**Background**

We make industrial robots and sell them through system integrators. The integrators fit their own grippers and hoses and service the robots on site with hand tools. They lack a long-reaching six-axis handling arm for loading machine tools and moving parts between stations. Hoses hung outside an arm snag on fixtures, so this one needs a hollow body, forearm and wrist. Our existing cabinet will run it. We have machining, gear cutting for cylindrical gears, grinding, sheet-metal, painting and assembly shops. Outside suppliers cover foundry work, forging, moulding, extrusion, heat treatment, drives and bearings.

**Goals**

- Carry 10 kg at 1,636 mm reach, measured from the base axis to the wrist centre. The load's centre may lie 100 mm ahead of the tool face and 80 mm off its axis.
- Move the three main axes at 200°/s or more, and the three wrist axes at 360°/s or more.
- Turn at least 330° about the base. With hoses fitted, bend the wrist 120° and turn the tool 240° each way.
- Repeat a taught position within ±0.05 mm to ISO 9283.
- Pass a 35 mm bundle of the user's lines through forearm and wrist.
- Offer 24 V, three inputs, three outputs and 5 bar air on the moving arm.

**Constraints**

- 1,500 robots a year.
- At most 170 kg, since many will stand on machine frames.
- Four M16 floor bolts on a 300 mm square.
- The cabinet supplies 200 V three-phase motor power, 90 V brake outputs and 5 V serial encoder lines. Power and signals must part at one plug on the base.
- 5,000 hours of two-shift handling before a main gear or bearing is replaced.
- Factory hall, 0 to 45 °C, with dust and splashed coolant.
- ISO 10218-1. Every axis must hold its load when power fails.

The designer's answer:

**What the reach does to the shoulder**

I put J2 75 mm ahead of J1 and 450 mm up. The lower arm is 640 mm long, and the forearm runs 900 mm forward from a point 195 mm above J3. Stretched out, that gives 75 + 640 + √(195² + 900²) = 1,636 mm.

The payload then hangs 1,736 mm from J2 and makes 170 N m. With the arm's own weight I estimate 590 N m at J2 and 250 N m at J3, both still to be measured; the load's 100 mm overhang makes 10 N m of each. At the wrist, the load's centre lies √(175² + 80²) = 192 mm from J5, which makes 19 N m on J5 or J4. J6 sees 98 N × 80 mm = 8 N m.

J2 and J3 get bought cycloidal reducers with their own main bearings. J2's is 159 mm across, 119:1, rated 412 N m and 1,029 N m at peak. Its 8 N m motor gives 8 × 119 × 0.8 = 760 N m. J3's is 133 mm across, 108:1, rated 245 N m, and a 3 N m motor gives 259 N m. Both reducers are therefore over their continuous rating at full stretch, J2 clearly and J3 slightly. On J3 this stays open: its mean torque over a handling cycle must be measured, and a larger reducer would cost mass.

The lower arm stands on one side only. A fork would need a second 94 mm beam outside J3's motor cover, which makes the arm about 430 mm wide. The price of one side is twist. About 50 kg beyond J3 hangs 155 mm off the beam's middle, or 76 N m. In the closed box's 11 mm walls that makes 76,000 / (2 × 83 × 92 × 11) = 0.5 MPa of shear, where A356-T6 yields at about 100.

**Keeping the middle open**

The cables and air hose that climb through J1 pack to about 33 mm in their jackets, and they must twist 185° each way. A reducer like J2's has only an 18 mm hole, already filled by its input gear. So J1 gets a large ring gear under a crossed roller bearing, with a 108 mm way through both. The motor lies across the base and drives a 12:127 spur pair, then a 7-tooth pinion set 36 mm off the axis in the 61-tooth ring. That is 92:1, and 8 N m × 92 × 0.75 gives 550 N m.

Our gear shop has no bevel generator. The offset pinions are therefore hobbed as helical gears, and the rings are face gears milled with a ball cutter. Each ring is lapped with its pinion, the pair stays together, and a shim sets its backlash.

J4 works the same way at 59:1. A housed 0.4 kW motor is 124 mm long behind its mounting face. I build J4's motor into its gear housing from a frameless stator and rotor, a brake and a kit encoder, and the stack ends 90.5 mm above the joint face. It gives 1.25 N m; the gear teeth limit J4 to 37 N m.

For J5 and J6 I considered motors behind the elbow with concentric shafts through the forearm. To leave room for the 35 mm bundle, both shafts would have to be long tubes turning round it, with large bearings at each end. Two 1 N m motors instead sit low in the forearm, just behind the wrist, and add about 21 N m to J3. Their pinion shafts run along a single side arm below the centre line, so the hoses go straight on into the head. J5 is geared 47:1 and gives 35 N m. J6 is 37:1, and its teeth limit it to 17 N m. J6's gear ring lies on the J5 axis, so J5 also turns J6's motor and the controller must correct for it.

The user's lines enter at the back through a closed pipe of 41 mm bore, then a corrugated conduit of 40 mm bore. The conduit's tail slides in a tube in the forearm as J5 bends. Counted from J5 at 60°, a clip stops it after 150 mm, and I estimate that 140° draws it 143 mm.

**Cables**

One connector on the base's rear panel carries power, brakes and signals, with the air fitting beside it. Through J1 and J4 the power and supply wires run as loose greased cores, which stand twisting better than jacketed cables. The encoder pairs are thin screened cables made for torsion. Between turret and elbow they run outside, in a sleeve tied to brackets, with a loop at J2 and another at J3. The wrist motors' wires pass J4 between two standing walls, a 66 mm liner and the 45 mm pipe, so the forearm's turning neck can't rub them.

**Making and assembling 1,500 a year**

The large bodies are sand castings: grey iron for the base, ductile iron for the turret, and A356 aluminium from the lower arm outwards, where weight loads J2. This volume pays for patterns and core boxes, and cores give the hollow sections. The castings need draft, openings that hold the cores, and pads that a cutter can reach. The three plastic covers are moulded in PC-ABS. Panels, brackets and the larger shims are laser-cut, so a change needs no tool. Gears are 16MnCr5, case-hardened, with their seats ground.

Assembly starts from the base. The J1 pinion is built into its dome and screwed on, then the main bearing goes in with its ring gear, then the motor and turret. Both reducers go onto the lower arm before it is hung on the turret. Elbow, forearm, wrist and head follow, then oil, harness, panels and covers. Dowels place the gear housings, so they return to the same mesh after service. Each axis has two zero marks for resetting its encoder. The batteries sit in a box set into the base's left cover, with its lid outside.

**Check against the brief**

- **Payload:** met at the wrist. J4 and J5 need 19 N m for the load and, by my estimate, up to 5 more for off-centre weight in forearm and wrist and the reaction of J6's gears, and have 37 and 35; J6 needs 8 and has 17. At full stretch J3, and J2 until it gets its larger reducer, exceed their continuous ratings, so there the load can only be carried for part of the cycle; to be tested, and J3 gets a larger reducer too if its mean passes 245 N m.
- **Reach:** met, 1,636 mm.
- **Speed:** to be tested. The drives are set for 240°/s or more on the main axes and 430°/s or more at the wrist. Even at 200°/s, though, J2's motor runs at 3,970 rpm and J3's at 3,600. They give their rated power at about 3,000 and 3,200 rpm, so the supplier must confirm the higher speeds.
- **Travel:** J1 turns 370° without a stop; that 330° are left with one is still to be shown. With the conduit fitted, the controller allows J5 140° and J6 270° each way; to be tested with a full hose bundle.
- **Repeatability:** to be tested. Approached from the opposite side, J1's 0.12 mm of spur backlash alone shows as 0.24 mm at full reach (0.12 / 95 / 8.7 × 1,636). ISO 9283 comes to each position from one side only, so there this play doesn't count. A program that comes from both must end its J1 moves from the same side, which costs cycle time.
- **User's lines:** 40 mm free with the wrist straight; to be tested at J5's full bend.
- **Tool supply:** met, with an eight-pin connector and an air union under the elbow.
- **Mass:** met, 150 kg of the 170 allowed; what the changes below add must stay within the difference.
- **Floor bolts and cabinet:** met, 300 mm square and one plug, with motors, brakes and encoders for 200 V, 90 V and 5 V.
- **5,000 hours:** to be tested. J2's reducer lasts 6,000 hours at a mean of 412 N m and 15 rpm. Held always at 590 N m, the roller-life rule leaves about 1,800 hours, so J2 must get a reducer rated for 590 N m, or for more if the measured torque is higher. For it and the other additions 20 kg of mass are free, but J2's buffer and stop lugs must move outwards. The J3 cable loop is too tight for its 200 V cables: I estimate a 48 mm bend radius at the far end of J3's travel, and a full sweep flexes the cables as a 32 mm radius would, where eight times a 7.5 mm cable asks for 60. The loop must be led wider until the cables flex no harder than that, and will stand out further. Apart from J1's needle bearing, with 13,000 hours at rated torque and 90°/s, the tooth and bearing lives of J1, J4, J5 and J6 are still to be calculated.
- **Dust and coolant:** to be tested. The gear cases and the wiring rooms in elbow and forearm are sealed. The base's rear window is open below the connector panel, its underside is open, the front cover leaves gaps at its top and foot, and J1's 108 mm way is open at the turret's deck, so splashes can reach the J1 motor's room. All four must be closed, with gaskets, which the left cover and its battery box lack too; the motor's heat at 45 °C and a cold start at 0 °C then have to be tested, and the PC-ABS covers in coolant.
- **ISO 10218-1:** to be assessed. J1 has no stop as delivered, only threads for one. A block and dog that stop the loaded arm at full speed must be fitted at the factory; of J1's 370° they must leave 330°, and whether the threads bear the blow is still to be calculated, as is whether J2's and J3's buffers and pegs can stop the arm.
- **Holding without power:** every motor has a spring-applied brake. J4's holds 59 N m, where 24 are needed. J2's must hold 590 / 119 = 5 N m, J3's 250 / 108 = 2.3 N m, J5's 24 / 47 = 0.5 N m and J6's 8 / 37 = 0.2 N m, to be confirmed with the motor supplier.

The model that follows has none of these changes yet. Its release waits for the closed base, J1's stop, the wider cable loop and J2's larger reducer.

design.py (build123d, millimetres) builds the pieces and their assembly, and ends with product, the parts list, where each made piece names the folder of its shop programs. Its other words: bodies: what moves as one, the first standing still; joins: how the copies of a body hold; joints: a tree, each at 0 in the pose drawn; couples: gears, screws, belts and cables; cables: drawn only; order: each copy with the way it comes from, and how far; show: about six seconds of the product at work; stands: false if it is held, hung or bolted down; mounted: what a wall, door or bench holds; yearly: how many are made in a year; spec: the ratings, loads, sizes and flows of such a product; drives: what moves each axis; tools: tool points with their payload; harnesses: wires and cables with their ends, holds and runs, cut to length. Part 1 of 5:

FILE: design.py
"""Six-axis handling robot: 10 kg payload, 1636 mm reach, hollow body, forearm and wrist."""
import math
from bisect import bisect
from collections import namedtuple
from functools import cache
from itertools import accumulate

from build123d import *


# ---------------------------------------------------------------- kinds of feature
# A turned blank: steps (diameter, to) along z from start; a pair of diameters is a cone; edge is the chamfer; blend (z, radius) rounds a neck into the cone after it; bell rounds the bore's first edge.
Turned = namedtuple("Turned", "start outside inside edge blend bell", defaults=((), 0.5, None, 0))
# Involute teeth: normal module, number, profile shift, by how much they are thinned for backlash, helix angle.
Gear = namedtuple("Gear", "m z shift thinned helix", defaults=(0,))
# Face teeth that a pinion at right angles runs in: number, the pinion's offset, inner and outer radius.
Crown = namedtuple("Crown", "pinion z offset inner outer")
# Machined features. Each lies on a plane whose normal points out of the metal.
# Round seat or spot face, from rise above the plane to depth below it; core is already open, island stays; a fit is bored, and it or its island has a lead-in.
Seat = namedtuple("Seat", "name plane spots d depth rise core fit island", defaults=(0, 0, False, 0))
# Flat down to the plane: a rectangle with round corners.
Flat = namedtuple("Flat", "name plane at size rise corner", defaults=(11,))
# Ledge round an outline with round corners, down to the plane.
Ledge = namedtuple("Ledge", "name plane points width rise")
# O-ring groove; its middle runs like a belt round one or two circles (centre, radius).
Groove = namedtuple("Groove", "name plane circles cord")
# Drilled, tapped or reamed holes.
Holes = namedtuple("Holes", "name plane spots d depth kind", defaults=("drill",))
# Short slots for dowels, which point at a centre.
Slots = namedtuple("Slots", "name plane spots width depth centre")
# Sheet: outline or diameter, and holes (spots, outline or diameter); a flange hangs on the edge a to b, and is drawn along it and outward.
Sheet = namedtuple("Sheet", "thickness points holes flanges", defaults=((),))
Flange = namedtuple("Flange", "a b angle points holes", defaults=((),))
# Bought units.
Motor = namedtuple("Motor", "name square flange stator brake cap pilot circle screw shaft reach grams")
Socket = namedtuple("Socket", "plug at out d length")
Reducer = namedtuple("Reducer", "name d body carrier flange length circle screw carrier_circle carrier_screws grams")
Bearing = namedtuple("Bearing", "name bore d width cup cone grams needle rollers", defaults=(0, 0, 0, 0, None))
# Taper rollers, from the data sheet: diameter, number, angles of the cup's raceway and of their axes, height of the apex, from there to their middle; the rings' corner radius.
Rollers = namedtuple("Rollers", "d count angle lean apex middle corner")

FINE = {12: 1.5, 36: 1.5}  # ISO 261 fine
PITCH = {3: 0.5, 4: 0.7, 5: 0.8, 6: 1, 8: 1.25, 10: 1.5, **FINE}  # ISO 261 coarse
CLEAR = {3: 3.4, 4: 4.5, 5: 5.5, 6: 6.6, 8: 9, 10: 11, 16: 18}  # ISO 273
CAP_HEAD = {3: (5.5, 2.5), 4: (7, 3), 5: (8.5, 4), 6: (10, 5), 8: (13, 6), 10: (16, 8)}  # ISO 4762: head, key
GLAND = {1.5: (2, 1.15), 2: (2.5, 1.55)}  # O-ring groove by cord: width, depth; 23 % squeeze
KEY = {2: (2, 1.2, 1), 3: (3, 1.8, 1.4), 4: (4, 2.5, 1.8), 5: (5, 3, 2.3), 6: (6, 3.5, 2.8), 8: (7, 4, 3.3)}  # DIN 6885 by width: height, depth in the shaft, depth in the hub
DOWEL = {4: 12, 6: 16, 8: 18}  # ISO 2338 by diameter: length
SLOT_RUN, SLOT_PLAY = 1, 0.02  # a dowel's room along its slot and across it
BARB, BARB_LAND, BARB_LONG, BARB_PLAY = 0.3, 1, 3, 0.1  # an acetal barb in a tube's groove holds when heat or cold has eased the press fit
SHIM = 0.5  # picked from 0.2 to 0.8 to set the backlash
PAPER, RUBBER, FOAM = (0.5, 0.45), (1, 0.8), (3, 2)  # gaskets: as cut, as clamped
PRESSURE_ANGLE = 20
CROWN_PLAY, CROWN_ROOT = 0.008, 0.4  # room on each flank and under the pinion's tips
FLANK_HEIGHTS = (1.05, 0.65, 0.3, 0, -0.25, -0.48, -0.66)  # where a crown's flank is worked out, in modules
DRAFT, LEAD_IN, BUFFER_LONG = 1.5, 0.5, 22
CENTRE = ((0, 0),)


def sin(angle):
    return math.sin(math.radians(angle))


def cos(angle):
    return math.cos(math.radians(angle))


def tan(angle):
    return math.tan(math.radians(angle))


def polar(radius, angle, at=(0, 0)):
    return at[0] + radius * cos(angle), at[1] + radius * sin(angle)


def circle(d, count, first=0, at=(0, 0)):
    return tuple(polar(d / 2, first + 360 * k / count, at) for k in range(count))


def grid(xs, ys):
    return tuple((x, y) for x in xs for y in ys)


def box_points(x0, x1, y0, y1):
    return [(x0, y0), (x1, y0), (x1, y1), (x0, y1)]


def moved(spots, to):
    return tuple((to[0] + x, to[1] + y) for x, y in spots)


def facing(way, at):
    """The plane that looks along an axis. Its spots are (x, y), (y, z) or (z, x); looking back, the second is turned over."""
    normal = {"x": Vector(1, 0, 0), "y": Vector(0, 1, 0), "z": Vector(0, 0, 1)}[way[1]]
    return Plane(normal * at, {"x": (0, 1, 0), "y": (0, 0, 1), "z": (1, 0, 0)}[way[1]], normal if way[0] == "+" else -normal)


def over(spots):
    """The same spots on a plane that looks the other way."""
    return tuple((u, -v) for u, v in spots)


def on(plane, at=(0, 0), lift=0, turn=0):
    return plane.location * Pos(*at, lift) * Rot(0, 0, turn)


def pitch_radius(gear):
    return gear.m * gear.z / cos(gear.helix) / 2


def tip_radius(gear):
    return pitch_radius(gear) + gear.m * (1 + gear.shift)


def root_radius(gear):
    return tip_radius(gear) - 2.25 * gear.m


def tip(gear):
    return round(2 * tip_radius(gear), 2)


def centres(a, b):
    return pitch_radius(a) + pitch_radius(b)


def pinion_height(crown):
    """From the crown's pitch plane to its pinion's axis."""
    return tip_radius(crown.pinion) - crown.pinion.m


def crown_floor(crown):
    return -crown.pinion.m - CROWN_ROOT


def pinion_span(crown):
    """Where the pinion's teeth begin and end, measured from the crown's axis."""
    return tuple(round(math.sqrt(r * r - crown.offset ** 2)) + more for r, more in ((crown.inner, -2), (crown.outer, 2)))


def meshing(crown):
    """The pinion's place in the crown's coordinates."""
    return Pos(0, crown.offset, pinion_height(crown)) * Rot(0, 90, 0)


def length(blank):
    return blank.start, blank.outside[-1][1]


def drilled(name, plane, spots, screw, depth):
    return Holes(name, plane, spots, CLEAR[screw], depth + 1)


def tapped(name, plane, spots, screw, depth):
    return Holes(name, plane, spots, screw, depth, "tap")


def sunk(name, plane, spots, screw, rise, depth):
    """Counterbored holes for cap screws whose heads bear on the plane."""
    return [Seat(name + ", counterbores", plane, spots, CAP_HEAD[screw][0] + (0.6 if screw < 5 else 1), 0, rise), drilled(name, plane, spots, screw, depth)]


def port(name, plane, screw, rise, depth=0):
    """A plug's spot face and thread, and the way that is drilled on behind it."""
    way = [Holes(name + ", way", plane, CENTRE, screw - PITCH[screw], depth)] if depth else []
    return [Seat(name + ", seat", plane, CENTRE, 2 * screw + 0.6, 0, rise), *way, tapped(name, plane, CENTRE, screw, 14)]


def earth_point(plane, spot=19.5):
    return [Seat("earth spot", plane, CENTRE, spot, 0, 4), tapped("earth screw", plane, CENTRE, 6, 13)]


def doweled(plane, spots, d):
    return Holes("dowels", plane, spots, d, DOWEL[d] / 2 + 1, "ream")


def slotted(plane, spots, d, centre=(0, 0), play=SLOT_PLAY):
    """Dowels that only clock a part which something else centres"""
    return Slots("dowel slots", plane, spots, d + play, DOWEL[d] / 2 + 1, centre)


def placed(plane, spots, d):
    """A reamed hole for the first dowel, and for the second a slot that points at it."""
    return [doweled(plane, spots[:1], d), slotted(plane, spots[1:], d, spots[0])]


def slot_floors(slots):
    """The floor of each slot, with x along it."""
    return [Plane(on(slots.plane, (x, y), -slots.depth, math.degrees(math.atan2(y - slots.centre[1], x - slots.centre[0])))) for x, y in slots.spots]


def zero_mark(plane, spot):
    """Each axis has two, which line up at its zero; the encoders are mastered by them"""
    return Holes("zero mark", plane, (spot,), 4, 1.5)


def stop_peg(plane, spot, d):
    """A peg that stands on the plane and carries a buffer."""
    end = plane.offset(BUFFER_LONG)
    return [Seat("peg end", end, (spot,), d + 10, 0, 3), Seat("stop peg", plane, (spot,), d + 25, 0, BUFFER_LONG, fit=True, island=d), tapped("buffer screw", end, (spot,), 6, 12)]


def motor_spots(motor, at=(0, 0)):
    return circle(motor.circle, 4, 45, at)


def carrier_spots(unit, at=(0, 0)):
    """The grease way comes from the rear, between two screws."""
    return circle(unit.carrier_circle, unit.carrier_screws, 180 + 180 / unit.carrier_screws, at)


def carrier_dowels(unit, at=(0, 0)):
    return tuple(polar(unit.carrier_circle / 2, angle, at) for angle in (-60, 60))


def carrier_slots(unit, seat, at=(0, 0)):
    """The seat centres the carrier, and both of its dowels lie in radial slots."""
    return slotted(facing("+x", seat), carrier_dowels(unit, at), 8, at, CLOCK_PLAY)


def case_clearance(unit, seat, at=(0, 0)):
    return Seat("clearance for the reducer's case", facing("+x", seat + CASE_START - CASE_ROOM), (at,), unit.body + 2 * CASE_ROOM, 0, 4, unit.carrier)


def keyway_depth(bore, width):
    return bore / 2 + KEY[width][2]


def keyseat(shaft, width, low, high):
    """DIN 6885 form A, on the shaft's +x side."""
    return Flat("keyseat", facing("+x", shaft / 2 - KEY[width][1]), (0, (low + high) / 2), (width + 0.02, high - low + 0.1), KEY[width][1] + 0.5, width / 2 - 0.1)


def ring_groove(plane, radius, cord, at=(0, 0)):
    return Groove("O-ring groove", plane, ((at, radius),), cord)


def spigot(bore, play, seal, to):
    """The steps of a spigot that has an O-ring's groove at the height seal."""
    width, depth = GLAND[1.5]
    return [(bore - play, seal - width / 2), (bore - 2 * depth, seal + width / 2), (bore - play, to)]


def barb_groove(seat, at, side):
    """The steps of a barb's groove, from its catch at the height at to its ramp; side is 1 outside, -1 in a bore."""
    floor = seat - side * 2 * (BARB + BARB_PLAY)
    return [(seat, at - BARB_PLAY), (floor, at + BARB_LAND), ((floor, seat), at + BARB_LONG)]


def shim(bore, d, spots, screw):
    return Sheet(SHIM, d, [(CENTRE, bore + 0.4), (spots, CLEAR[screw])])


def mirrored(half):
    """An outline from its right half."""
    return [*half, *((-x, *rest) for x, *rest in half[::-1])]


def inset(points, by):
    """The polygon with each side moved inward."""
    turn = math.copysign(1, sum(a[0] * b[1] - a[1] * b[0] for a, b in zip(points, [*points[1:], points[0]])))
    moved = []
    for before, p, after in zip([points[-1], *points], points, [*points[1:], points[0]]):
        a, b = (Vector(0, 0, turn).cross(Vector(*v[:2]) - Vector(*u[:2])).normalized() for u, v in ((before, p), (p, after)))
        shift = (a + b) * (by / (1 + a.dot(b)))
        moved.append((p[0] + shift.X, p[1] + shift.Y, *(max(r - by, 2) for r in p[2:])))
    return moved


# ---------------------------------------------------------------- axes and pose
SHOULDER_AHEAD, SHOULDER_HEIGHT, LOWER_ARM, ELBOW_RISE, FOREARM, FLANGE_FACE = 75, 450, 640, 195, 900, 75
LEAN, ROLL, TILT = 54, 90, 60
SHRINK_FIT, TUBE_FIT, LIGHT_FIT, BEARING_FIT, CUP_FIT, SHAFT_PLAY, PILOT_PLAY, WIDE_PLAY, KEY_PLAY = 0.025, 0.06, 0.012, 0.018, 0.04, 0.02, 0.04, 0.16, 0.04
PLASTIC_FIT, BOND_GAP, BALL_FIT = 0.2, 0.1, 0.008
CLOCK_PLAY, GUIDE_PLAY = 0.06, 0.4  # of two dowels beside a close pilot; of a spigot beside a close dowel
NEEDLE_PLAY, CLOSE_PLAY = 0.015, 0.02  # g5 under needles; h6 in H7 where a pilot sets fine gears' centres

# ---------------------------------------------------------------- bought units
LARGE_MOTOR = Motor("AC servo motor 2.5 kW 8 Nm 200 V, 130 flange, with shaft seal, brake and absolute encoder", 130, 12, 112, 150, 44, 110, 145, 8, 19, 30, 11000)
MIDDLE_MOTOR = Motor("AC servo motor 1 kW 3 Nm 200 V, 90 flange, with shaft seal, brake and absolute encoder", 90, 9, 95, 126, 26, 80, 100, 6, 14, 36, 4600)
WRIST_MOTOR = Motor("AC servo motor 0.4 kW 1 Nm 200 V, 54 flange, with shaft seal, brake and absolute encoder", 54, 10, 84, 108, 16, 30, 46, 4, 11, 15, 1600)
# No housed motor of J4's torque goes under its cover with brake and encoder, so it is built into the drive housing from these
FRAMELESS = "frameless torque motor 70 x 18, bore 40, 1.25 N m, 3.5 N m peak, wound for 200 V and 4500 rpm"
STATOR_D, STATOR_BORE, STACK, END_WINDING, WINDING_D, SLOTS, AIR_GAP, ROTOR_BORE = 70, 51, 18, 5, 66, 18, 0.6, 40
BRAKE = "spring-applied brake 1 N m, 90 V, bore 8, 56 x 29"
BRAKE_D, BRAKE_LONG, BRAKE_BORE, BRAKE_HUB, BRAKE_DISC, BRAKE_GAP, BRAKE_SCREWS = 56, 29, 8, (14, 10), (40.5, 5), 0.16, circle(48, 3, 30)
ENCODER = "absolute multi-turn kit encoder 35 x 13, bore 6, 5 V, serial, battery-backed"
ENCODER_D, ENCODER_HIGH, ENCODER_BORE, ENCODER_EAR, ENCODER_SCREWS = 35, 13, 6, 3, circle(42, 2, 120)
HUB_SCREW, HUB_SCREW_TOP = (3, 3), Plane(((ENCODER_BORE - CLOSE_PLAY) / 2 + 3, 0, 3.5), (0, 1, 0), (1, 0, 0))  # the disc slips on, and a set screw holds it
FRONT_BALLS, REAR_BALLS = Bearing("BEARING 6001", 12, 28, 8), Bearing("BEARING 6900", 10, 22, 6)
MOTOR_SPIGOT = 3
MOTOR_RECESS = MOTOR_SPIGOT + GLAND[2][1]  # an O-ring lies under the spigot
SHAFT_KEY, END_SCREW = {19: 6, 14: 5, 11: 4, 7: 2}, {19: (6, 18), 14: (5, 15), 11: (3, 11), 7: (3, 9)}  # by shaft: DIN 6885 key; thread in its end, and depth
SOCKETS = {  # power and brake, then encoder
    LARGE_MOTOR: [Socket("M17 6", (0, 74, -50), (0, 1, 0), 20, 12), Socket("M12 8", (0, 50, -174), (0, 1, 0), 14, 14)],
    MIDDLE_MOTOR: [Socket("M17 6", (0, 49, -112), (0, 1, 0), 20, 8), Socket("M12 8", (0, 42, -139), (0, 1, 0), 14, 15)],
    WRIST_MOTOR: [Socket("Micro-Fit 2x3", (-8, 33, -52), (0, 0, -1), 15, 16), Socket("Micro-Fit 2x4", (8, 33, -52), (0, 0, -1), 15, 16)]}
J2_REDUCER = Reducer("cycloidal reducer 159 x 62, 119:1, 412 Nm rated, 1029 Nm peak, with main bearings and seal", 159, 134, 118, (20, 33), 62, 147, 6, 84, 9, 6300)
J3_REDUCER = Reducer("cycloidal reducer 133 x 58, 108:1, 245 Nm rated, 612 Nm peak, with main bearings and seal", 133, 112, 94, (30, 44), 58, 123, 5, 58, 6, 3800)
J2_RATIO, J3_RATIO, CASE_SCREWS, CASE_SEAL, INPUT_GEAR = 119, 108, 16, 4, 50
CASE_START, CASE_ROOM = 5, 3  # a reducer's turning case stands back from its carrier's face, and runs this clear of a milled face
J1_INNER_TAPER = Bearing("taper roller bearing 32006, 30 x 55 x 17", 30, 55, 17, 13, 17, 170, rollers=Rollers(5.9, 19, 15.996, 14.064, -76.837, 87.448, 1))
J1_OUTER_TAPER = Bearing("taper roller bearing 32005, 25 x 47 x 15", 25, 47, 15, 11.5, 15, 110, rollers=Rollers(5.2, 19, 15.996, 13.995, -65.17, 74.429, 0.6))
J1_NEEDLE = Bearing("needle roller bearing NKS35 with machined ring, 35 x 50 x 22, C 36 kN", 35, 50, 22, grams=120, needle=4)  # 13000 hours at J1's rated torque and 90 degrees a second
J4_NEEDLE = Bearing("drawn cup needle bearing HK2512, 25 x 32 x 12", 25, 32, 12, grams=21, needle=2.5)
TAPER = Bearing("taper roller bearing 30202, 15 x 35 x 11.75", 15, 35, 11.75, 10, 11, 54, rollers=Rollers(4.7, 14, 13.134, 11.067, -57.987, 65.118, 0.6))  # on the J4 and wrist shafts
OUTPUT_SEALS = {"J1": (170, 185, 7), "J4": (110, 125, 7), "J5": (78, 86, 4), "J6": (78, 86, 4)}  # lip seals between the rings of the main bearings

# ---------------------------------------------------------------- gearing
# The hypoid pairs are offset helical pinions in ball-milled face gears
# Each ring is quenched in a press, has its seats and its mounting face ground true to its pitch line, and is lapped with its pinion; the pair stays together, and a shim sets it.
# The spur pairs are honed after hardening. Their backlash lets the fixed centres close by 0.16 on J1, 0.12 on J4 and 0.11 in the wrist.
J1_THINNED, J4_THINNED, WRIST_THINNED = 0.06, 0.045, 0.04
J1_SPURS, J1_CROWN = (Gear(1.5, 12, 0.4, J1_THINNED), Gear(1.5, 127, -0.4, J1_THINNED)), Crown(Gear(2.5, 7, 0.7, 0.05, -45), 61, -36, 78, 94)
J4_SPURS, J4_CROWN = (Gear(1, 17, 0.2, J4_THINNED), Gear(1, 99, -0.2, J4_THINNED)), Crown(Gear(2, 6, 0.3, 0.04, -45), 61, -27, 60, 74)
J5_SPURS, WRIST_CROWN = (Gear(0.5, 16, 0.3, WRIST_THINNED), Gear(0.5, 77, -0.3, WRIST_THINNED)), Crown(Gear(1.25, 6, 0.7, 0.025, 45), 59, 20, 36, 44)
J6_SPURS = (Gear(0.5, 28, 0, WRIST_THINNED), Gear(0.5, 65, 0, WRIST_THINNED))
J6_CROWN = Crown(Gear(1.5, 32, 0, 0.03), 52, 0, 37, 43)  # the bevel pair, cut as crown and spur pinion

# ---------------------------------------------------------------- base
FOOT, FOOT_THICK, FOOT_CORNER, FOOT_PITCH = 343, 24, 12, 300
BASE_SIDE, BASE_REAR, BASE_FRONT, BASE_EAVES, BASE_TOP, BASE_WALL = 147, -166, 150, 191, 248, 9
BASE_PLAN = [(113, BASE_REAR - 2), (BASE_SIDE, -110), (BASE_SIDE, 127), (126, BASE_FRONT), (-126, BASE_FRONT), (-BASE_SIDE - 2, 127), (-BASE_SIDE - 2, -110), (-113, BASE_REAR - 2)]
J1_BORE, J1_PILOT, J1_LOW, J1_HIGH, RING_BACK = 108, 116, 240, 292, 23
J1_WELL, J1_WELL_FLOOR, J1_SEAL, J1_SEAL_Z = 190, 187, (115, 140, 12), 174
J1_RING_PLACE = facing("-z", J1_LOW - RING_BACK).location
DOME_AT, DOME_X, DOME_R, DOME_FLAT, DOME_TIP, DOME_TIP_R = (-J1_CROWN.offset, J1_LOW - RING_BACK - pinion_height(J1_CROWN)), 168, 116, 105, (44, -111), 37
DOME_RIM, DOME_HIGH, CAP_D, GEAR_ROOM, SCREW_NOTCH, NOTCH_OUT = 18, 54, 124, 198, 13, 3
DOME_PLACE = on(facing("+x", DOME_X), DOME_AT)
J1_MOTOR_ANGLE, J1_MOTOR_X, J1_NEEDLE_X = -77, 103, 111
J1_MOTOR_AT = polar(centres(*J1_SPURS), J1_MOTOR_ANGLE, DOME_AT)
DOME_SCREWS = (*(polar(108, a) for a in (-28, 18, 60, 120, 163, 208)), (-36, -104), (55, -137))
DOME_NOTCHES = tuple(polar(NOTCH_OUT, math.degrees(math.atan2(y, x)), (x, y)) for x, y in DOME_SCREWS)  # open to the rim
CAP_SCREWS, DOME_PLUGS = circle(92, 3, 90), {"J1 inlet": Plane((-22, 78, 35)), "J1 outlet": Plane((15, -113, 24))}
J1_OUTER_SCREWS, J1_RING_SCREWS = circle(211, 12, 15), circle(135, 12, 15)
J1_RING_SCREW, J1_RING_SEAT, J1_RING_THREAD, J1_RING_HUB = 8, -12.5, 18, 148  # the ring gear drives the bearing by friction: screw, its seat, depth of its thread, clamped face
# Spigots only guide the gear cases and main bearings of J1 and J4. Two dowels place each, cut in one set-up with the seats that must run in line.
# Of each pair one goes into a hole and one into a slot, so that their distance needn't match.
DOME_DOWELS, J1_OUTER_DOWELS = (polar(109, 39), polar(109, 229)), circle(214, 2, 60)
TURRET_SCREWS, TURRET_DOWEL = tuple(polar(70, 67.5 + 22.5 * k) for k in range(11)), ((70, 0),)
J1_RING_PLUG, BASE_LUG_TOP = Plane((0, -114, 258), (1, 0, 0), (0, -1, 0)), 262
J1_RING_PORT = port("vent", J1_RING_PLUG, 6, 2, 30)
J1_OIL_WAY, J1_VENT = (2, 190), (2, 236)  # they join the ring gear's well to the dome at its floor and at its top
REAR_FACE, LEFT_FACE = Plane((0, BASE_REAR, 0), (1, 0, 0), (0, -1, 0)), facing("-x", 1 - BASE_SIDE)
PANEL_SCREWS, SIDE_SCREWS = grid((-106, 106), (35, 96, 178)), over(((-80, 34), (-80, 180), (20, 180), (123, 180), (123, 32)))
FRONT_HALF, FRONT_SCREWS, EARTH_AT, SITE_EARTH = 124, ((161, 105), (161, 170)), (-100, 54), facing("+x", BASE_SIDE + 3)
CORNER_BOSS, FOOT_HOLES = 134, grid((-160, 160), (-75, 75))
EARTH_PAD = Plane((128, -36, 62), (0, 1, 0), (-1, 0, 0))
FRONT_SEATS = ((facing("+x", FRONT_HALF), FRONT_SCREWS), (facing("-x", -FRONT_HALF), over(FRONT_SCREWS)))
BASE_GROOVE = ring_groove(facing("+z", BASE_TOP), 98.5, 2)
FOOT_CUTS = [drilled("floor bolts M16", facing("-z", 0), grid(*[(-FOOT_PITCH / 2, FOOT_PITCH / 2)] * 2), 16, FOOT_THICK),
             drilled("holes for the transport brackets", facing("-z", 0), FOOT_HOLES, 8, FOOT_THICK)]
BASE_CUTS = [
    Flat("sole", facing("-z", 0), (0, 0), (FOOT + 170, FOOT + 30), 3, 40),
    *FOOT_CUTS,
    Seat("bearing face", facing("+z", BASE_TOP), CENTRE, 242, 0, 4, J1_WELL - 6),
    Seat("bearing pilot", facing("+z", BASE_TOP), CENTRE, J1_WELL, 40, 0, J1_WELL - 6, True),
    Seat("seal seat", facing("+z", J1_WELL_FLOOR), CENTRE, J1_SEAL[1], J1_WELL_FLOOR - J1_SEAL_Z, 0, 124, True),
    BASE_GROOVE,
    tapped("bearing screws", facing("+z", BASE_TOP), J1_OUTER_SCREWS, 8, 20),
    *placed(facing("+z", BASE_TOP), J1_OUTER_DOWELS, 8),
    tapped("holes for the optional J1 stop's block", facing("+z", BASE_LUG_TOP), grid((-17, 17), (134.5,)), 10, 18),
    Flat("panel face", REAR_FACE, (0, 120), (280, 190), 7, 25),
    zero_mark(facing("-y", -117.5), (244, 0)),
    tapped("panel screws", REAR_FACE, PANEL_SCREWS, 4, 11),
    Seat("dome face", facing("+x", DOME_X), (DOME_AT,), 320, 0, 3, GEAR_ROOM - 8),
    Seat("gear room", facing("+x", DOME_X), (DOME_AT,), GEAR_ROOM, 21, 0, GEAR_ROOM - 14, True),
    Seat("needle bearing seat", facing("+x", BASE_SIDE), (DOME_AT,), J1_NEEDLE.d - SHRINK_FIT, BASE_SIDE - J1_NEEDLE_X, fit=True),  # P6
    Seat("pinion way", facing("+x", J1_NEEDLE_X), (DOME_AT,), 37, 46),
    Holes("oil way", facing("+x", BASE_SIDE), (J1_OIL_WAY,), 8, 62),
    Holes("vent", facing("+x", BASE_SIDE), (J1_VENT,), 6, 55),
    Seat("motor pinion way", facing("+x", DOME_X), (J1_MOTOR_AT,), 40, DOME_X - J1_MOTOR_X + 4),
    tapped("dome screws", facing("+x", DOME_X), moved(DOME_SCREWS, DOME_AT), 5, 13),
    doweled(facing("+x", DOME_X), moved(DOME_DOWELS, DOME_AT), 6),
    Seat("earth pad", SITE_EARTH, (EARTH_AT,), 34, 0, 3),
    tapped("earth screw", SITE_EARTH, (EARTH_AT,), 6, 16),
    Flat("side cover face", LEFT_FACE, (10, -120), (320, 190), 7, 20),
    Seat("motor pilot", facing("-x", J1_MOTOR_X), over([J1_MOTOR_AT]), LARGE_MOTOR.pilot, MOTOR_RECESS, 3, 40),
    Flat("motor face", facing("-x", J1_MOTOR_X), over([J1_MOTOR_AT])[0], (120, 128), 3, 20),
    Seat("inner earth spot", EARTH_PAD, CENTRE, 19.5, 0, 3),
    tapped("side cover screws", LEFT_FACE, SIDE_SCREWS, 4, 11),
    tapped("equipment hole", facing("+y", CORNER_BOSS), ((108, 151),), 8, 14),
    *(Flat("front cover seat", facing("+y", BASE_FRONT + 3), (120, side * (FRONT_HALF + 6)), (194, 12), 19, 5.2) for side in (-1, 1))]
BASE_JIG = [tapped("motor screws", facing("-x", J1_MOTOR_X), over(motor_spots(LARGE_MOTOR, J1_MOTOR_AT)), 8, 15), tapped("inner earth screw", EARTH_PAD, CENTRE, 6, 12.5),
            *(tapped("front cover screws", side, spots, 5, 12.5) for side, spots in FRONT_SEATS)]
DOME_SHOULDER = (19, 27)
DOME_MOTOR_AT = polar(centres(*J1_SPURS), -J1_MOTOR_ANGLE)
DOME_GROOVE, CAP_GROOVE = Groove("O-ring groove", facing("-z", 0), (((0, 0), 101.5), (DOME_MOTOR_AT, 22.5)), 2), ring_groove(facing("+z", DOME_HIGH), 31, 2)
DOME_CUTS = [
    Seat("joint face and spigot", facing("-z", 0), CENTRE, 322, 0, 4, fit=True, island=GEAR_ROOM - WIDE_PLAY),
    Seat("motor pinion clearance", facing("-z", 0), (DOME_MOTOR_AT,), 40, 0, 4),
    Seat("shaft screw clearance", facing("-z", 0), (DOME_MOTOR_AT,), 14, 3),
    Seat("wheel clearance", facing("-z", 0), CENTRE, 80, 0, 4),
    Seat("inner bearing seat", facing("-z", 0), CENTRE, J1_INNER_TAPER.d - CUP_FIT, DOME_SHOULDER[0], fit=True),
    Seat("shaft way, clocked in the next set-up", facing("-z", DOME_SHOULDER[0]), CENTRE, 42, 10, fit=True),
    *placed(facing("-z", 0), over(DOME_DOWELS), 6),
    Seat("cap face", facing("+z", DOME_HIGH), CENTRE, CAP_D + 6, 0, 4),
    Seat("outer bearing seat", facing("+z", DOME_HIGH), CENTRE, J1_OUTER_TAPER.d - CUP_FIT, DOME_HIGH - DOME_SHOULDER[1], fit=True),
    DOME_GROOVE,
    CAP_GROOVE,
    Seat("rim screw notches", facing("+z", 10), DOME_NOTCHES, SCREW_NOTCH + 2 * NOTCH_OUT, 0, 24),
    drilled("rim screws", facing("+z", 10), DOME_SCREWS, 5, 10),
    tapped("cap screws", facing("+z", DOME_HIGH), CAP_SCREWS, 5, 12),
    *(cut for name, plane in DOME_PLUGS.items() for cut in port(name, plane, 8, 14, 25))]
DOME_CAP = Turned(0, [(CAP_D, 5), ((CAP_D, 76), 15), ((76, 52), 18)])
DOME_CAP_CUTS = [Seat("screw notches", facing("+z", 6), CAP_SCREWS, SCREW_NOTCH, 0, 10), drilled("screws", facing("+z", 6), CAP_SCREWS, 5, 6)]

J1_RING = Turned(SHIM - RING_BACK, [(J1_RING_HUB, -18), (2 * J1_CROWN.outer, J1_CROWN.pinion.m)], [(J1_PILOT, -4), (2 * J1_CROWN.inner, J1_CROWN.pinion.m)])
J1_RING_CUTS = sunk("screws", facing("+z", J1_RING_SEAT), J1_RING_SCREWS, J1_RING_SCREW, J1_RING_SCREW + 0.5, RING_BACK + J1_RING_SEAT)
J1_SHIM, TUBE_SEAL = shim(J1_PILOT, J1_RING_HUB, J1_RING_SCREWS, J1_RING_SCREW), -27
J1_TUBE = Turned(-32, [*spigot(J1_PILOT, PILOT_PLAY, TUBE_SEAL, -21), (J1_PILOT + TUBE_FIT, -4), (120, -1), (J1_SEAL[0], 38), ((J1_SEAL[0], 109.5), 44)], [(J1_BORE, 44)], 0.3)  # lead-in to DIN 3760
J1_WHEEL_X, J1_WHEEL_BORE, J1_KEY, J1_THREAD = (151, 163, 170), 32, (8, 152, 168), (25, 1.5, 209.5, 220)
J1_PINION_CUTS = [keyseat(J1_WHEEL_BORE, *J1_KEY)]
J1_NECK = (100, 30)  # the neck swells along the hob's run-out, without a notch: 235 MPa at the peak torque
J1_PINION = Turned(pinion_span(J1_CROWN)[0], [(tip(J1_CROWN.pinion), pinion_span(J1_CROWN)[1]), (21.8, J1_NECK[0]), ((21.8, 33), 110), (J1_NEEDLE.bore - NEEDLE_PLAY, 146), (40, J1_WHEEL_X[0]),
                                              (J1_WHEEL_BORE + SHRINK_FIT, 169.5), (30 + BEARING_FIT, 188), (25 + BEARING_FIT, 206), (22.5, J1_THREAD[2]), J1_THREAD[::3]], blend=J1_NECK)
J1_WHEEL = Turned(J1_WHEEL_X[0], [(tip(J1_SPURS[1]), J1_WHEEL_X[1]), (44, J1_WHEEL_X[2])], [(J1_WHEEL_BORE, J1_WHEEL_X[2])])
J1_MOTOR_TEETH, GEAR_SLEEVE = (47, 60.5), 22
J1_MOTOR_PINION = Turned(LARGE_MOTOR.reach - GEAR_SLEEVE, [(36, 33), ((17.3, 15.3), 34), (15.3, J1_MOTOR_TEETH[0]), (tip(J1_SPURS[0]), J1_MOTOR_TEETH[1])], (), 0.3)
J1_MOTOR_PINION_CUTS = [Seat("shaft seat", facing("-z", J1_MOTOR_PINION.start), CENTRE, LARGE_MOTOR.shaft, GEAR_SLEEVE, fit=True),
                        Flat("keyway", facing("-z", LARGE_MOTOR.reach - 1), (9.5, 0), (11, 6 + KEY_PLAY), GEAR_SLEEVE - 1, 2.9),
                        drilled("centre screw", facing("-z", LARGE_MOTOR.reach), CENTRE, 6, J1_MOTOR_TEETH[1] - LARGE_MOTOR.reach)]

SOCKET_AT, AIR_AT, TONGUE_X, TONGUE_NUTS, CLINCH_HOLE = (-37, 128), (68, 138), -38, ((30, 16), (0, 44)), 5.4
PANEL_SPARES = ((32, 161), (51, 106))  # earth points for the user's lines
SOCKET_SCREWS, SOCKET_CUTOUT = grid((-51.5, 51.5), (-16, 16)), box_points(-43, 43, -17.5, 17.5)  # heavy-duty connector, size 16 B
PANEL = Sheet(2, [(-112, 26, 3), (-97, 26), (-97, 91, 5), (97, 91, 5), (97, 26), (112, 26, 3), (112, 187, 3), (-112, 187, 3)],
              [(PANEL_SCREWS, 4.5), ((SOCKET_AT,), SOCKET_CUTOUT), (moved(SOCKET_SCREWS, SOCKET_AT) + PANEL_SPARES, CLINCH_HOLE), ((AIR_AT,), 14.5)],
              [Flange((TONGUE_X - 50, 91), (TONGUE_X + 50, 91), -90, [(50 + u, *rest) for u, *rest in mirrored([(50, 0), (50, 8, 3), (9, 60, 3), (9, 68), (15, 68, 2), (15, 74, 2)])],
                      [(moved(TONGUE_NUTS, (50, 0)), CLINCH_HOLE)])])  # tie tongue
PANEL_EARTH, HOSE_TIE = (Plane((TONGUE_X + u, BASE_REAR + PANEL.thickness + v, PANEL.flanges[0].a[1] - 2 * PANEL.thickness), (1, 0, 0), (0, 0, -1)) for u, v in TONGUE_NUTS)
BATTERY_AT, BATTERY_SCREWS = (-22, -130), grid((-38, 38), (-28, 28))
SIDE_COVER = Sheet(2, [(*p, 5) for p in box_points(-88, 130, -187, -26)],
                   [(SIDE_SCREWS, 4.5), ((BATTERY_AT,), box_points(-31, 31, -31, 31)), (moved(BATTERY_SCREWS, BATTERY_AT), CLINCH_HOLE)])
FRONT_LEAN, FRONT_SHEET, FRONT_HIGH = 8, 2, 171
FRONT_PLANE = Plane((0, 176, 28), (1, 0, 0), (0, -cos(FRONT_LEAN), sin(FRONT_LEAN)))
FRONT_CHEEK = [(0, 0), (FRONT_HIGH, 0), (FRONT_HIGH + 6, 42.6, 3), (0, 18.4, 3)]
FRONT_HOLES = tuple((p.Y, p.Z - 2 * FRONT_SHEET) for p in (FRONT_PLANE.to_local_coords(Vector(0, *s)) for s in FRONT_SCREWS))
FRONT_EDGE = FRONT_HALF - FRONT_SHEET
FRONT_COVER = Sheet(FRONT_SHEET, box_points(-FRONT_EDGE, FRONT_EDGE, 0, FRONT_HIGH), (), [
    Flange((FRONT_EDGE, 0), (FRONT_EDGE, FRONT_HIGH), 90, FRONT_CHEEK, [(FRONT_HOLES, 5.5)]),
    Flange((-FRONT_EDGE, FRONT_HIGH), (-FRONT_EDGE, 0), 90, [(FRONT_HIGH - p[0], *p[1:]) for p in FRONT_CHEEK], [(tuple((FRONT_HIGH - u, v) for u, v in FRONT_HOLES), 5.5)]),
    Flange((FRONT_EDGE - 1, FRONT_HIGH), (1 - FRONT_EDGE, FRONT_HIGH), 80, [(0, 0), (2 * FRONT_EDGE - 2, 0), (2 * FRONT_EDGE - 2, 42, 3), (0, 42, 3)])])

# ---------------------------------------------------------------- turret
TURRET_RING, TURRET_DECK, TURRET_WALL, TURRET_TOP, TURRET_PARTING = 176, 322, (58, 96), 532, 77
SHOULDER = (SHOULDER_AHEAD, SHOULDER_HEIGHT)
TURRET_SIDE = [(-48, 300, 6), (-48, 395, 40), (-28, 450, 60), (-24, 535, 50), (178, 535, 90), (178, 335, 24), (146, 330, 3), (144, 318, 4), (119, 318, 4), (114, 327, 3), (88, 300, 6)]
J2_SEAT, BUFFER_RADIUS, BUFFER_ANGLE, STOP_ANGLES = 92, 112, 29, (-51, 234)  # the buffer meets a lug 2 degrees beyond each end of the range
EYE_BOLTS = ((72, 93, TURRET_TOP), (-68, -50, 335))
DOG_PAD, DOG_SCREWS = -94, grid((312,), (-16, 16))  # at the rear, half a turn from the block on the base's lug: the optional stop leaves the same travel each way
TURRET_RIBS = (-64, -73)
HOOD_TOP_SCREWS, HOOD_FRONT_SCREWS, HOOD_FRONT = ((72, 36), (72, 62)), ((372, 66),), 188
TURRET_PAD, BORE_PAD, BRACKET_SCREWS = Plane((94, -20, 336), (0, 1, 0), (1, 0, 0)), Plane((40, -17, 396), (0, 1, 0), (-1, 0, 0)), ((-15, 0), (15, 0))
BRACKET_SHEET = 4
SLEEVE_BRACKET = Sheet(BRACKET_SHEET, mirrored([(9, -14), (9, -10), (24, -10, 3), (24, 9, 4)]), [(BRACKET_SCREWS, 6.6)],
                       [Flange((-9, -14), (9, -14), 90, [(0, 0), (18, 0), (18, 19, 1), (30, 19, 2), (30, 33, 2), (-36, 33, 2), (-36, 19, 2), (0, 19, 1)])])
TURRET_PLUG, TURRET_EARTH = Plane((80, -26, SHOULDER_HEIGHT), (0, 0, 1), (0, -1, 0)), Plane((TURRET_WALL[0], 100, 358), (0, 1, 0), (-1, 0, 0))
TURRET_GROOVE = ring_groove(facing("+x", J2_SEAT), 55, 2, SHOULDER)
TURRET_CUTS = [
    Seat("spigot end", facing("-z", J1_HIGH - 4), CENTRE, 184, 0, 2, J1_BORE - 6),
    Seat("sole and spigot", facing("-z", J1_HIGH), CENTRE, 210, 0, 4, fit=True, island=J1_PILOT - PILOT_PLAY),
    slotted(facing("-z", J1_HIGH), TURRET_DOWEL, 8),
    Seat("cable way", facing("-z", J1_HIGH - 4), CENTRE, J1_BORE, 36, 0, J1_BORE - 6),
    Seat("reducer seat", facing("+x", J2_SEAT), (SHOULDER,), J2_REDUCER.carrier, 0, 23),
    case_clearance(J2_REDUCER, J2_SEAT, SHOULDER),
    Seat("input gear way", facing("+x", J2_SEAT), (SHOULDER,), 46, 38),
    TURRET_GROOVE,
    carrier_slots(J2_REDUCER, J2_SEAT, SHOULDER),
    zero_mark(facing("+x", TURRET_WALL[1]), polar(87, 180, SHOULDER)),
    Flat("motor face", facing("-x", TURRET_WALL[0]), over([SHOULDER])[0], (136, 136), 4),
    Seat("motor pilot", facing("-x", TURRET_WALL[0]), over([SHOULDER]), LARGE_MOTOR.pilot, MOTOR_RECESS, 0, 46, True),
    *earth_point(TURRET_EARTH),
    *sunk("carrier screws", facing("-x", 73), over(carrier_spots(J2_REDUCER, SHOULDER)), 10, 15, 19),
    tapped("motor screws", facing("-x", TURRET_WALL[0]), over(motor_spots(LARGE_MOTOR, SHOULDER)), 8, 16),
    Flat("top face", facing("+z", TURRET_TOP), (76, 60), (64, 160), 4),
    tapped("eye bolt", facing("+z", TURRET_TOP), (EYE_BOLTS[0][:2],), 10, 20),
    tapped("hood screws", facing("+z", TURRET_TOP), HOOD_TOP_SCREWS, 6, 12),
    Seat("eye bolt seat", facing("+z", EYE_BOLTS[1][2]), (EYE_BOLTS[1][:2],), 34, 0, 3),
    tapped("eye bolt", facing("+z", EYE_BOLTS[1][2]), (EYE_BOLTS[1][:2],), 10, 20),
    Flat("bracket pad", TURRET_PAD, (-2, -6), (56, 34), 3, 5.2),
    tapped("holes for the optional J1 stop's dog", facing("-y", DOG_PAD), DOG_SCREWS, 8, 14),
    zero_mark(facing("-y", -99), (299, 0)),
    *port("grease inlet", TURRET_PLUG, 8, 6, 79),
    Flat("bracket pad", BORE_PAD, (0, 0), (60, 36), 3),
    *(tapped("bracket screws", pad, BRACKET_SCREWS, 6, 12) for pad in (TURRET_PAD, BORE_PAD)),
    *sunk("bearing screws", facing("+z", 311), TURRET_SCREWS, 10, 27, 19),
    Seat("hood seat", facing("+y", HOOD_FRONT), HOOD_FRONT_SCREWS, 34, 0, 3),
    tapped("hood screw", facing("+y", HOOD_FRONT), HOOD_FRONT_SCREWS, 6, 12)]
COVER_WALL, HOOD_X, HOOD_COLLAR, HOOD_SOLE = 3, (82, -152), 52, 325
HOOD_KEPT = [(-21, 570), (-21, 505), (16, 356), (152, 348), (152, 300), (230, 300), (230, 570)]
HOOD_LIP = [(HOOD_X[0], -10), (-55, -10), (-22, -37), (HOOD_X[0], -39)]  # the rear edge steps down over the power plug
SHUT_OFF = 4  # lean of the collar's open edges, along which the mould's halves shut on each other
HOOD_TOP_FACE, HOOD_FRONT_FACE = facing("+z", TURRET_TOP + COVER_WALL + 0.4), facing("+y", HOOD_FRONT + COVER_WALL + 0.3)
HOOD_JIG = [drilled("top screws", HOOD_TOP_FACE, HOOD_TOP_SCREWS, 6, 4), drilled("front screw", HOOD_FRONT_FACE, HOOD_FRONT_SCREWS, 6, 4)]

# ---------------------------------------------------------------- lower arm: x from J2 to J3, y to the rear, z outward
ARM_PARTING, ARM_WALL, ARM_J2_FACE, ARM_J3_FACE, ARM_INNER = 150, 11, 125, 105, 110
ARM_ROWS = [(x, y0, y1, z0, z1, (3, 6), ARM_PARTING) for x, y0, y1, z0, z1 in (
    (-30, -58, 60, 132, 192), (10, -66, 72, 130, 203), (80, -40, 88, 128, 207), (146, -14, 99, 122, 205), (220, 0, 104, 113, 202), (300, 5, 108, 108, 202), (385, 1, 109, 108, 202),
    (463, -12, 104, 108, 202), (513, -27, 96, 108, 201), (560, -45, 82, 108, 199), (600, -52, 66, 108, 184), (636, -48, 48, 110, 150))]
ARM_J2_HUB = [(0, 122), (81.5, 122), (82.3, ARM_PARTING), (79.5, 176, 40), (48, 204, 50), (0, 206)]

ARM_J3_HUB = [(0, 102), (68.5, 102), (68.5, 128, 20), (50, 153, 40), (31, 167, 5), (22, 167, 2), (19, 162, 2), (0, 162)]
CORE_HOLES, CORE_PLUG = ((310, 56), (420, 52), (505, 36)), 47
ARM_PADS = [Plane((220, 112, ARM_PARTING), (-1, 0, 0), (0, 1, 0)), Plane((505, 108, ARM_PARTING), (-1, 0, 0), (0, 1, 0))]
BUFFER_AT, PEG_END, J2_BUFFER, J3_BUFFER = polar(BUFFER_RADIUS, BUFFER_ANGLE), ARM_J2_FACE - BUFFER_LONG, (40, 60), (28, 44)  # bore and diameter
J3_LUG = [polar(radius, angle, (LOWER_ARM, 0)) for radius, angle in ((80, 136), (110, 136), (110, 175), (80, 175))]  # the elbow's buffer meets it beyond each end of the range
TIE_BRACKET = Sheet(BRACKET_SHEET, [(-24, -11, 4), (24, -11, 4), (24, 11, 4), (9, 26, 4), (9, 56, 1), (24, 56, 2), (24, 66, 2), (-24, 66, 2), (-24, 56, 2), (-9, 56, 1), (-9, 26, 4), (-24, 11, 4)], [(BRACKET_SCREWS, 6.6)])
ARM_J2_PLUG, ARM_J3_PLUG, ARM_EARTH = (Plane(at, (-1, 0, 0), (0, 1, 0)) for at in ((-24, 72.5, 154), (652, 60.5, 128), (264, 109, ARM_PARTING)))
ARM_CUTS = [
    *stop_peg(facing("-z", ARM_J2_FACE), over([BUFFER_AT])[0], J2_BUFFER[0]),
    Seat("J2 reducer room", facing("-z", ARM_PARTING - 1), CENTRE, J2_REDUCER.body - 10, 7),
    *(cut for face, at, unit in ((ARM_J2_FACE, (0, 0), J2_REDUCER), (ARM_J3_FACE, (LOWER_ARM, 0), J3_REDUCER)) for cut in (
        Seat("reducer face", facing("-z", face), (at,), unit.d + 9, 0, 3, unit.body - 8),
        Seat("reducer pilot", facing("-z", face), (at,), unit.body, unit.length - unit.flange[1] + 2, 0, unit.body - 12, True),
        tapped("case screws", facing("-z", face), circle(unit.circle, CASE_SCREWS, 0, at), unit.screw, 14))),
    Seat("core plug seats", facing("-z", ARM_INNER), over(CORE_HOLES), CORE_PLUG, 10, 4, 42, True),
    Holes("J3 grease way", facing("-z", 120), over([(ARM_J3_PLUG.origin.X, 48)]), 5.5, 9),
    *(cut for pad in ARM_PADS for cut in (Flat("bracket seat", pad, (0, 0), (64, 30), 3), tapped("bracket screws", pad, BRACKET_SCREWS, 6, 12))),
    *earth_point(ARM_EARTH, 26),
    *port("J2 grease outlet", ARM_J2_PLUG, 8, 9),
    *port("J3 grease outlet", ARM_J3_PLUG, 6, 9),
    zero_mark(facing("+y", 82), (131, 0)),
    zero_mark(facing("+y", 69), (111, LOWER_ARM))]

# ---------------------------------------------------------------- elbow: J3 on the origin, J4 along y
ELBOW_REAR, ELBOW_FRONT, ELBOW_R, ELBOW_TOP, ELBOW_WALL, ELBOW_TAIL, J3_SEAT = 120, 243, 100, 110, (28, 65), -52, 61
ELBOW_PARTING = ELBOW_REAR - 2
J4_AXIS = Plane((0, 0, ELBOW_RISE), (0, 0, 1), (0, 1, 0))
ELBOW_BACK = Plane((0, ELBOW_REAR, ELBOW_RISE), (1, 0, 0), (0, -1, 0))
DRIVE_SLOPE, DRIVE_OUT, J4_LOW, J4_HIGH, J4_PILOT, J4_WELL, SEAL_PLATE_Y = 30, 120, 210, 264, 76, 154, 160
DRIVE_WAY, DRIVE_UP = Vector(-cos(DRIVE_SLOPE), 0, -sin(DRIVE_SLOPE)), Vector(-sin(DRIVE_SLOPE), 0, cos(DRIVE_SLOPE))
DRIVE_FACE = Plane(J4_AXIS.origin + DRIVE_WAY * DRIVE_OUT, DRIVE_UP, DRIVE_WAY)
J4_RING_PLACE = Plane((0, J4_LOW - RING_BACK, ELBOW_RISE), DRIVE_WAY, (0, -1, 0)).location
J4_PINION_AT = (-J4_CROWN.offset, J4_LOW - RING_BACK - pinion_height(J4_CROWN))
J4_MOTOR_AT = (J4_PINION_AT[0] - centres(*J4_SPURS), J4_PINION_AT[1])
DRIVE_PLAN = [(-78, 121, 10), (89, 121, 14), (88, 238, 36), (-77, 238, 24)]
DRIVE_SCREWS, J4_ROOM = ((72, 136), (-64, 135), (-58, 221), (70.5, 219)), 105
J4_OUTER_SCREWS, J4_RING_SCREWS, SEAL_PLATE_SCREWS = circle(139, 12, 15), circle(94, 8), circle(165, 6, 45)
DRIVE_DOWELS, J4_OUTER_DOWELS = ((-30, 222), (81, 147)), circle(137, 2)
REAR_PLATE_SCREWS, BORE_RING_SCREWS = (*(polar(94, a) for a in (0, 45, 135, 180)), (-45, -86), (45, -86)), circle(81, 4, 45)
SLOPE = 39
ENTRY_FACE = Plane((12, 168, -2), (1, 0, 0), (0, sin(SLOPE), -cos(SLOPE)))
ENTRY_SCREWS, ENTRY_AT, TOOL_SOCKET_AT, TOOL_AIR_AT = ((-43, 48), (45, 48), (-41, -70), (22, -70)), (-6, -34), (14, 20), (-22, 20)
REAR_SEAT, ENTRY_SEAT, CABLE_ROOM = ELBOW_BACK.offset(-RUBBER[1]), ENTRY_FACE.offset(-RUBBER[1]), 176  # a gasket lies under each plate
ENTRY_WINDOW_AT, ENTRY_WINDOW = (-3, -11), (70, 100)
ELBOW_PAD, BEAM_LEFT, BEAM_REAR = Plane((68, 138, 48), (0, sin(15), -cos(15)), (1, 0, 0)), -40, 62
GLAND_FACE, WALL_GLANDS = facing("-x", BEAM_LEFT + 2), dict(zip(("J4", "J3 motor", "J3 encoder"), over(((92, 36), (132, 24), (104, -22)))))  # the leads leave the closed wiring room
J3_COVER_END, J3_COVER_SCREWS, ELBOW_TAIL_FACE = -133, ((38, -27), (38, 27)), Plane((0, ELBOW_TAIL, 0), (1, 0, 0), (0, -1, 0))
ELBOW_PLUG, ELBOW_EARTH = Plane(on(ELBOW_TAIL_FACE, (38, 0))), Plane(on(facing("+x", ELBOW_WALL[1] - 1.5), (130, 92)))
J3_PEG, J4_NEEDLE_AT = Plane(on(facing("+x", 76), (93, 8))), 89
PAD_HIGH, SHELF, SHELF_PADS = 4, 70, (-24, 22)
ELBOW_JIG = [tapped("equipment screws", facing("+z", SHELF + PAD_HIGH), grid(SHELF_PADS, (-22, 22)), 6, 10)]
PRESSURE_RING, PRESSURE_FACE = Sheet(3, 75, [(CENTRE, 36), (carrier_spots(J3_REDUCER), CLEAR[10])]), facing("-x", 45)  # spreads the carrier screws' load on the aluminium
J4_INLET, J4_OUTLET = Plane((0, 203, 284)), Plane(DRIVE_FACE.from_local_coords((0, 234, -10)), (0, 0, 1), (0, 1, 0))
J3_GROOVE, J4_GROOVE = ring_groove(facing("+x", J3_SEAT), 42, 2), ring_groove(J4_AXIS.offset(ELBOW_FRONT), 74.5, 1.5)
ELBOW_CUTS = [
    Seat("reducer seat", facing("+x", J3_SEAT), CENTRE, J3_REDUCER.carrier, 0, 5),
    case_clearance(J3_REDUCER, J3_SEAT),
    J3_GROOVE,
    carrier_slots(J3_REDUCER, J3_SEAT),
    *earth_point(ELBOW_EARTH),
    Seat("input gear way", facing("+x", J3_SEAT), CENTRE, 32, 37),
    Seat("bracket seat", ELBOW_PAD, CENTRE, 60, 0, 3),
    tapped("bracket screws", ELBOW_PAD, BRACKET_SCREWS, 6, 15),
    tapped("equipment holes", facing("+x", ELBOW_WALL[1] + PAD_HIGH), ((45, 62), (95, 62)), 6, 10),
    *stop_peg(J3_PEG, (0, 0), J3_BUFFER[0]),
    zero_mark(facing("+x", 81.2), (238, ELBOW_RISE)),
    Flat("motor face", facing("-x", ELBOW_WALL[0]), (-6, 6), (124, 120), 3),
    Seat("gland seats", GLAND_FACE, tuple(WALL_GLANDS.values()), 26, 0, 3),
    tapped("glands", GLAND_FACE, tuple(WALL_GLANDS.values()), 12, 10.5),
    Seat("motor pilot", facing("-x", ELBOW_WALL[0]), CENTRE, MIDDLE_MOTOR.pilot, MOTOR_RECESS, 0, 32, True),
    Seat("pressure ring seat", PRESSURE_FACE, CENTRE, PRESSURE_RING.points + 0.5, 0, 13, 32),
    drilled("carrier screws", PRESSURE_FACE, carrier_spots(J3_REDUCER), 10, 16),
    tapped("motor screws", facing("-x", ELBOW_WALL[0]), motor_spots(MIDDLE_MOTOR), 6, 13),
    Seat("bearing face", J4_AXIS.offset(ELBOW_FRONT), CENTRE, 170, 0, 4, 118),
    Seat("bearing pilot", J4_AXIS.offset(ELBOW_FRONT), CENTRE, 124, 26, 0, 118, True),
    drilled("bearing screws", J4_AXIS.offset(ELBOW_FRONT), J4_OUTER_SCREWS, 5, 21),
    *placed(J4_AXIS.offset(ELBOW_FRONT), J4_OUTER_DOWELS, 6),
    J4_GROOVE,
    *port("oil outlet", J4_OUTLET, 6, 5),
    Flat("rear face", REAR_SEAT, (-25, 13), (270, 234), 4),
    Seat("cable room", ELBOW_BACK, CENTRE, CABLE_ROOM, SEAL_PLATE_Y - ELBOW_REAR, 0, 146),
    Seat("gear room", ELBOW_BACK.offset(ELBOW_REAR - SEAL_PLATE_Y), CENTRE, J4_WELL, 62, 0, 118, True),
    tapped("seal plate screws", ELBOW_BACK.offset(ELBOW_REAR - SEAL_PLATE_Y), SEAL_PLATE_SCREWS, 5, 9),
    tapped("rear plate screws", REAR_SEAT, REAR_PLATE_SCREWS, 4, 10),
    Flat("equipment face", facing("+z", ELBOW_RISE + ELBOW_TOP), (0, 155), (96, 100), 3),
    tapped("equipment screws", facing("+z", ELBOW_RISE + ELBOW_TOP), grid((-25, 25), (135, 175)), 6, 12),
    *port("oil inlet", J4_INLET, 6, 14),
    Flat("cover seat", ELBOW_TAIL_FACE, (35, 0), (26, 90), 11, 7),
    tapped("cover screws", ELBOW_TAIL_FACE, J3_COVER_SCREWS, 6, 11),
    tapped("grease inlet", ELBOW_PLUG, CENTRE, 6, 17),
    Holes("zero mark", ELBOW_TAIL_FACE.offset(3 + PAD_HIGH), ((56, 0),), 6, 5),
    Flat("drive face", DRIVE_FACE, (5, 178), (190, 144), 3),
    Seat("wheel room", DRIVE_FACE, (J4_PINION_AT,), J4_ROOM, 17, fit=True),
    Seat("motor pinion room", DRIVE_FACE, (J4_MOTOR_AT,), 28, 21),
    Seat("pinion way", DRIVE_FACE.offset(-17), (J4_PINION_AT,), 27, 42),
    Seat("needle bearing seat", DRIVE_FACE.offset(-17), (J4_PINION_AT,), J4_NEEDLE.d - CUP_FIT, DRIVE_OUT - 17 - J4_NEEDLE_AT, 0, 27, True),  # R6
    Holes("oil ways", DRIVE_FACE.offset(-17), grid((0, 54), (J4_PINION_AT[1],)), 6, 55),
    tapped("drive housing screws", DRIVE_FACE, DRIVE_SCREWS, 5, 15),
    doweled(DRIVE_FACE, DRIVE_DOWELS, 6),
    Flat("entry face", ENTRY_SEAT, (0, -10), (130, 150), 5),
    Flat("entry window", ENTRY_FACE.offset(-12), ENTRY_WINDOW_AT, ENTRY_WINDOW, 12),
    tapped("entry plate screws", ENTRY_SEAT, ENTRY_SCREWS, 4, 11)]
TRAY_FLOOR, TRAY_RIM, TRAY_LIP, TRAY_BOSS, TRAY_SHOULDER, J4_COVER_TOP = 12, 34, 38, 42, (9.75, 14), 96
J4_COVER_EDGE = 1.5 * COVER_WALL  # radius round the roof; half a wall inside
LIP_PLAN = inset(DRIVE_PLAN, 4.5)  # the cover goes over a lip and squeezes a foam gasket on the ledge round it
TRAY_REAR, TRAY_FRONT = Plane((0, LIP_PLAN[0][1], 0), (1, 0, 0), (0, -1, 0)), Plane((0, LIP_PLAN[2][1], 0), (-1, 0, 0), (0, 1, 0))
J4_COVER_SCREW, J4_GLAND = (0, 45), Plane(on(TRAY_REAR, (-54, 22), 2))
J4_COVER_GASKET = Sheet(FOAM[0], inset(DRIVE_PLAN, 1), [(CENTRE, LIP_PLAN)])
# The J4 motor, by heights above the drive face
J4_MOTOR_SEAL, FRONT_BALLS_Z, STACK_Z, REAR_BALLS_Z, BRAKE_Z, SPRING_ROOM = (12, 22, 4), 4.5, 15, 35, 46, 1.3
SHIELD_SCREWS, LEAD_ANGLE, LEAD_Z, J4_SOCKET_AT = circle(79, 3, 30), -45, 36, (-18, -43)
ENCODER_PLATE = Sheet(2.5, [(-28, 28, 27), (-28, -50, 2), (-8, -50, 2), (-3, -28, 5), (28, -28, 27), (28, 28, 27)],
                      [(CENTRE, 10), (BRAKE_SCREWS, CLEAR[3]), ((J4_SOCKET_AT,), [(*p, 0.3) for p in box_points(-5.5, 5.5, -3.8, 3.8)])])
ENCODER_PLATE_JIG = [tapped("encoder screws", facing("+z", ENCODER_PLATE.thickness), ENCODER_SCREWS, 3, ENCODER_PLATE.thickness + 1)]
ENCODER_Z = BRAKE_Z + BRAKE_LONG + ENCODER_PLATE.thickness
STATOR_LEADS, BRAKE_LEADS, ENCODER_SOCKET = (Plane((*polar(radius, angle), z), (*polar(1, angle + 90), 0), (*polar(1, angle), 0))
                                             for radius, angle, z in ((43, LEAD_ANGLE, LEAD_Z), (31, -30, BRAKE_Z + 14), (20, 210, ENCODER_Z + 9)))
DRIVE_GROOVE = Groove("O-ring groove", facing("-z", 0), tuple(zip(over([J4_PINION_AT, J4_MOTOR_AT]), (54, 16))), 1.5)
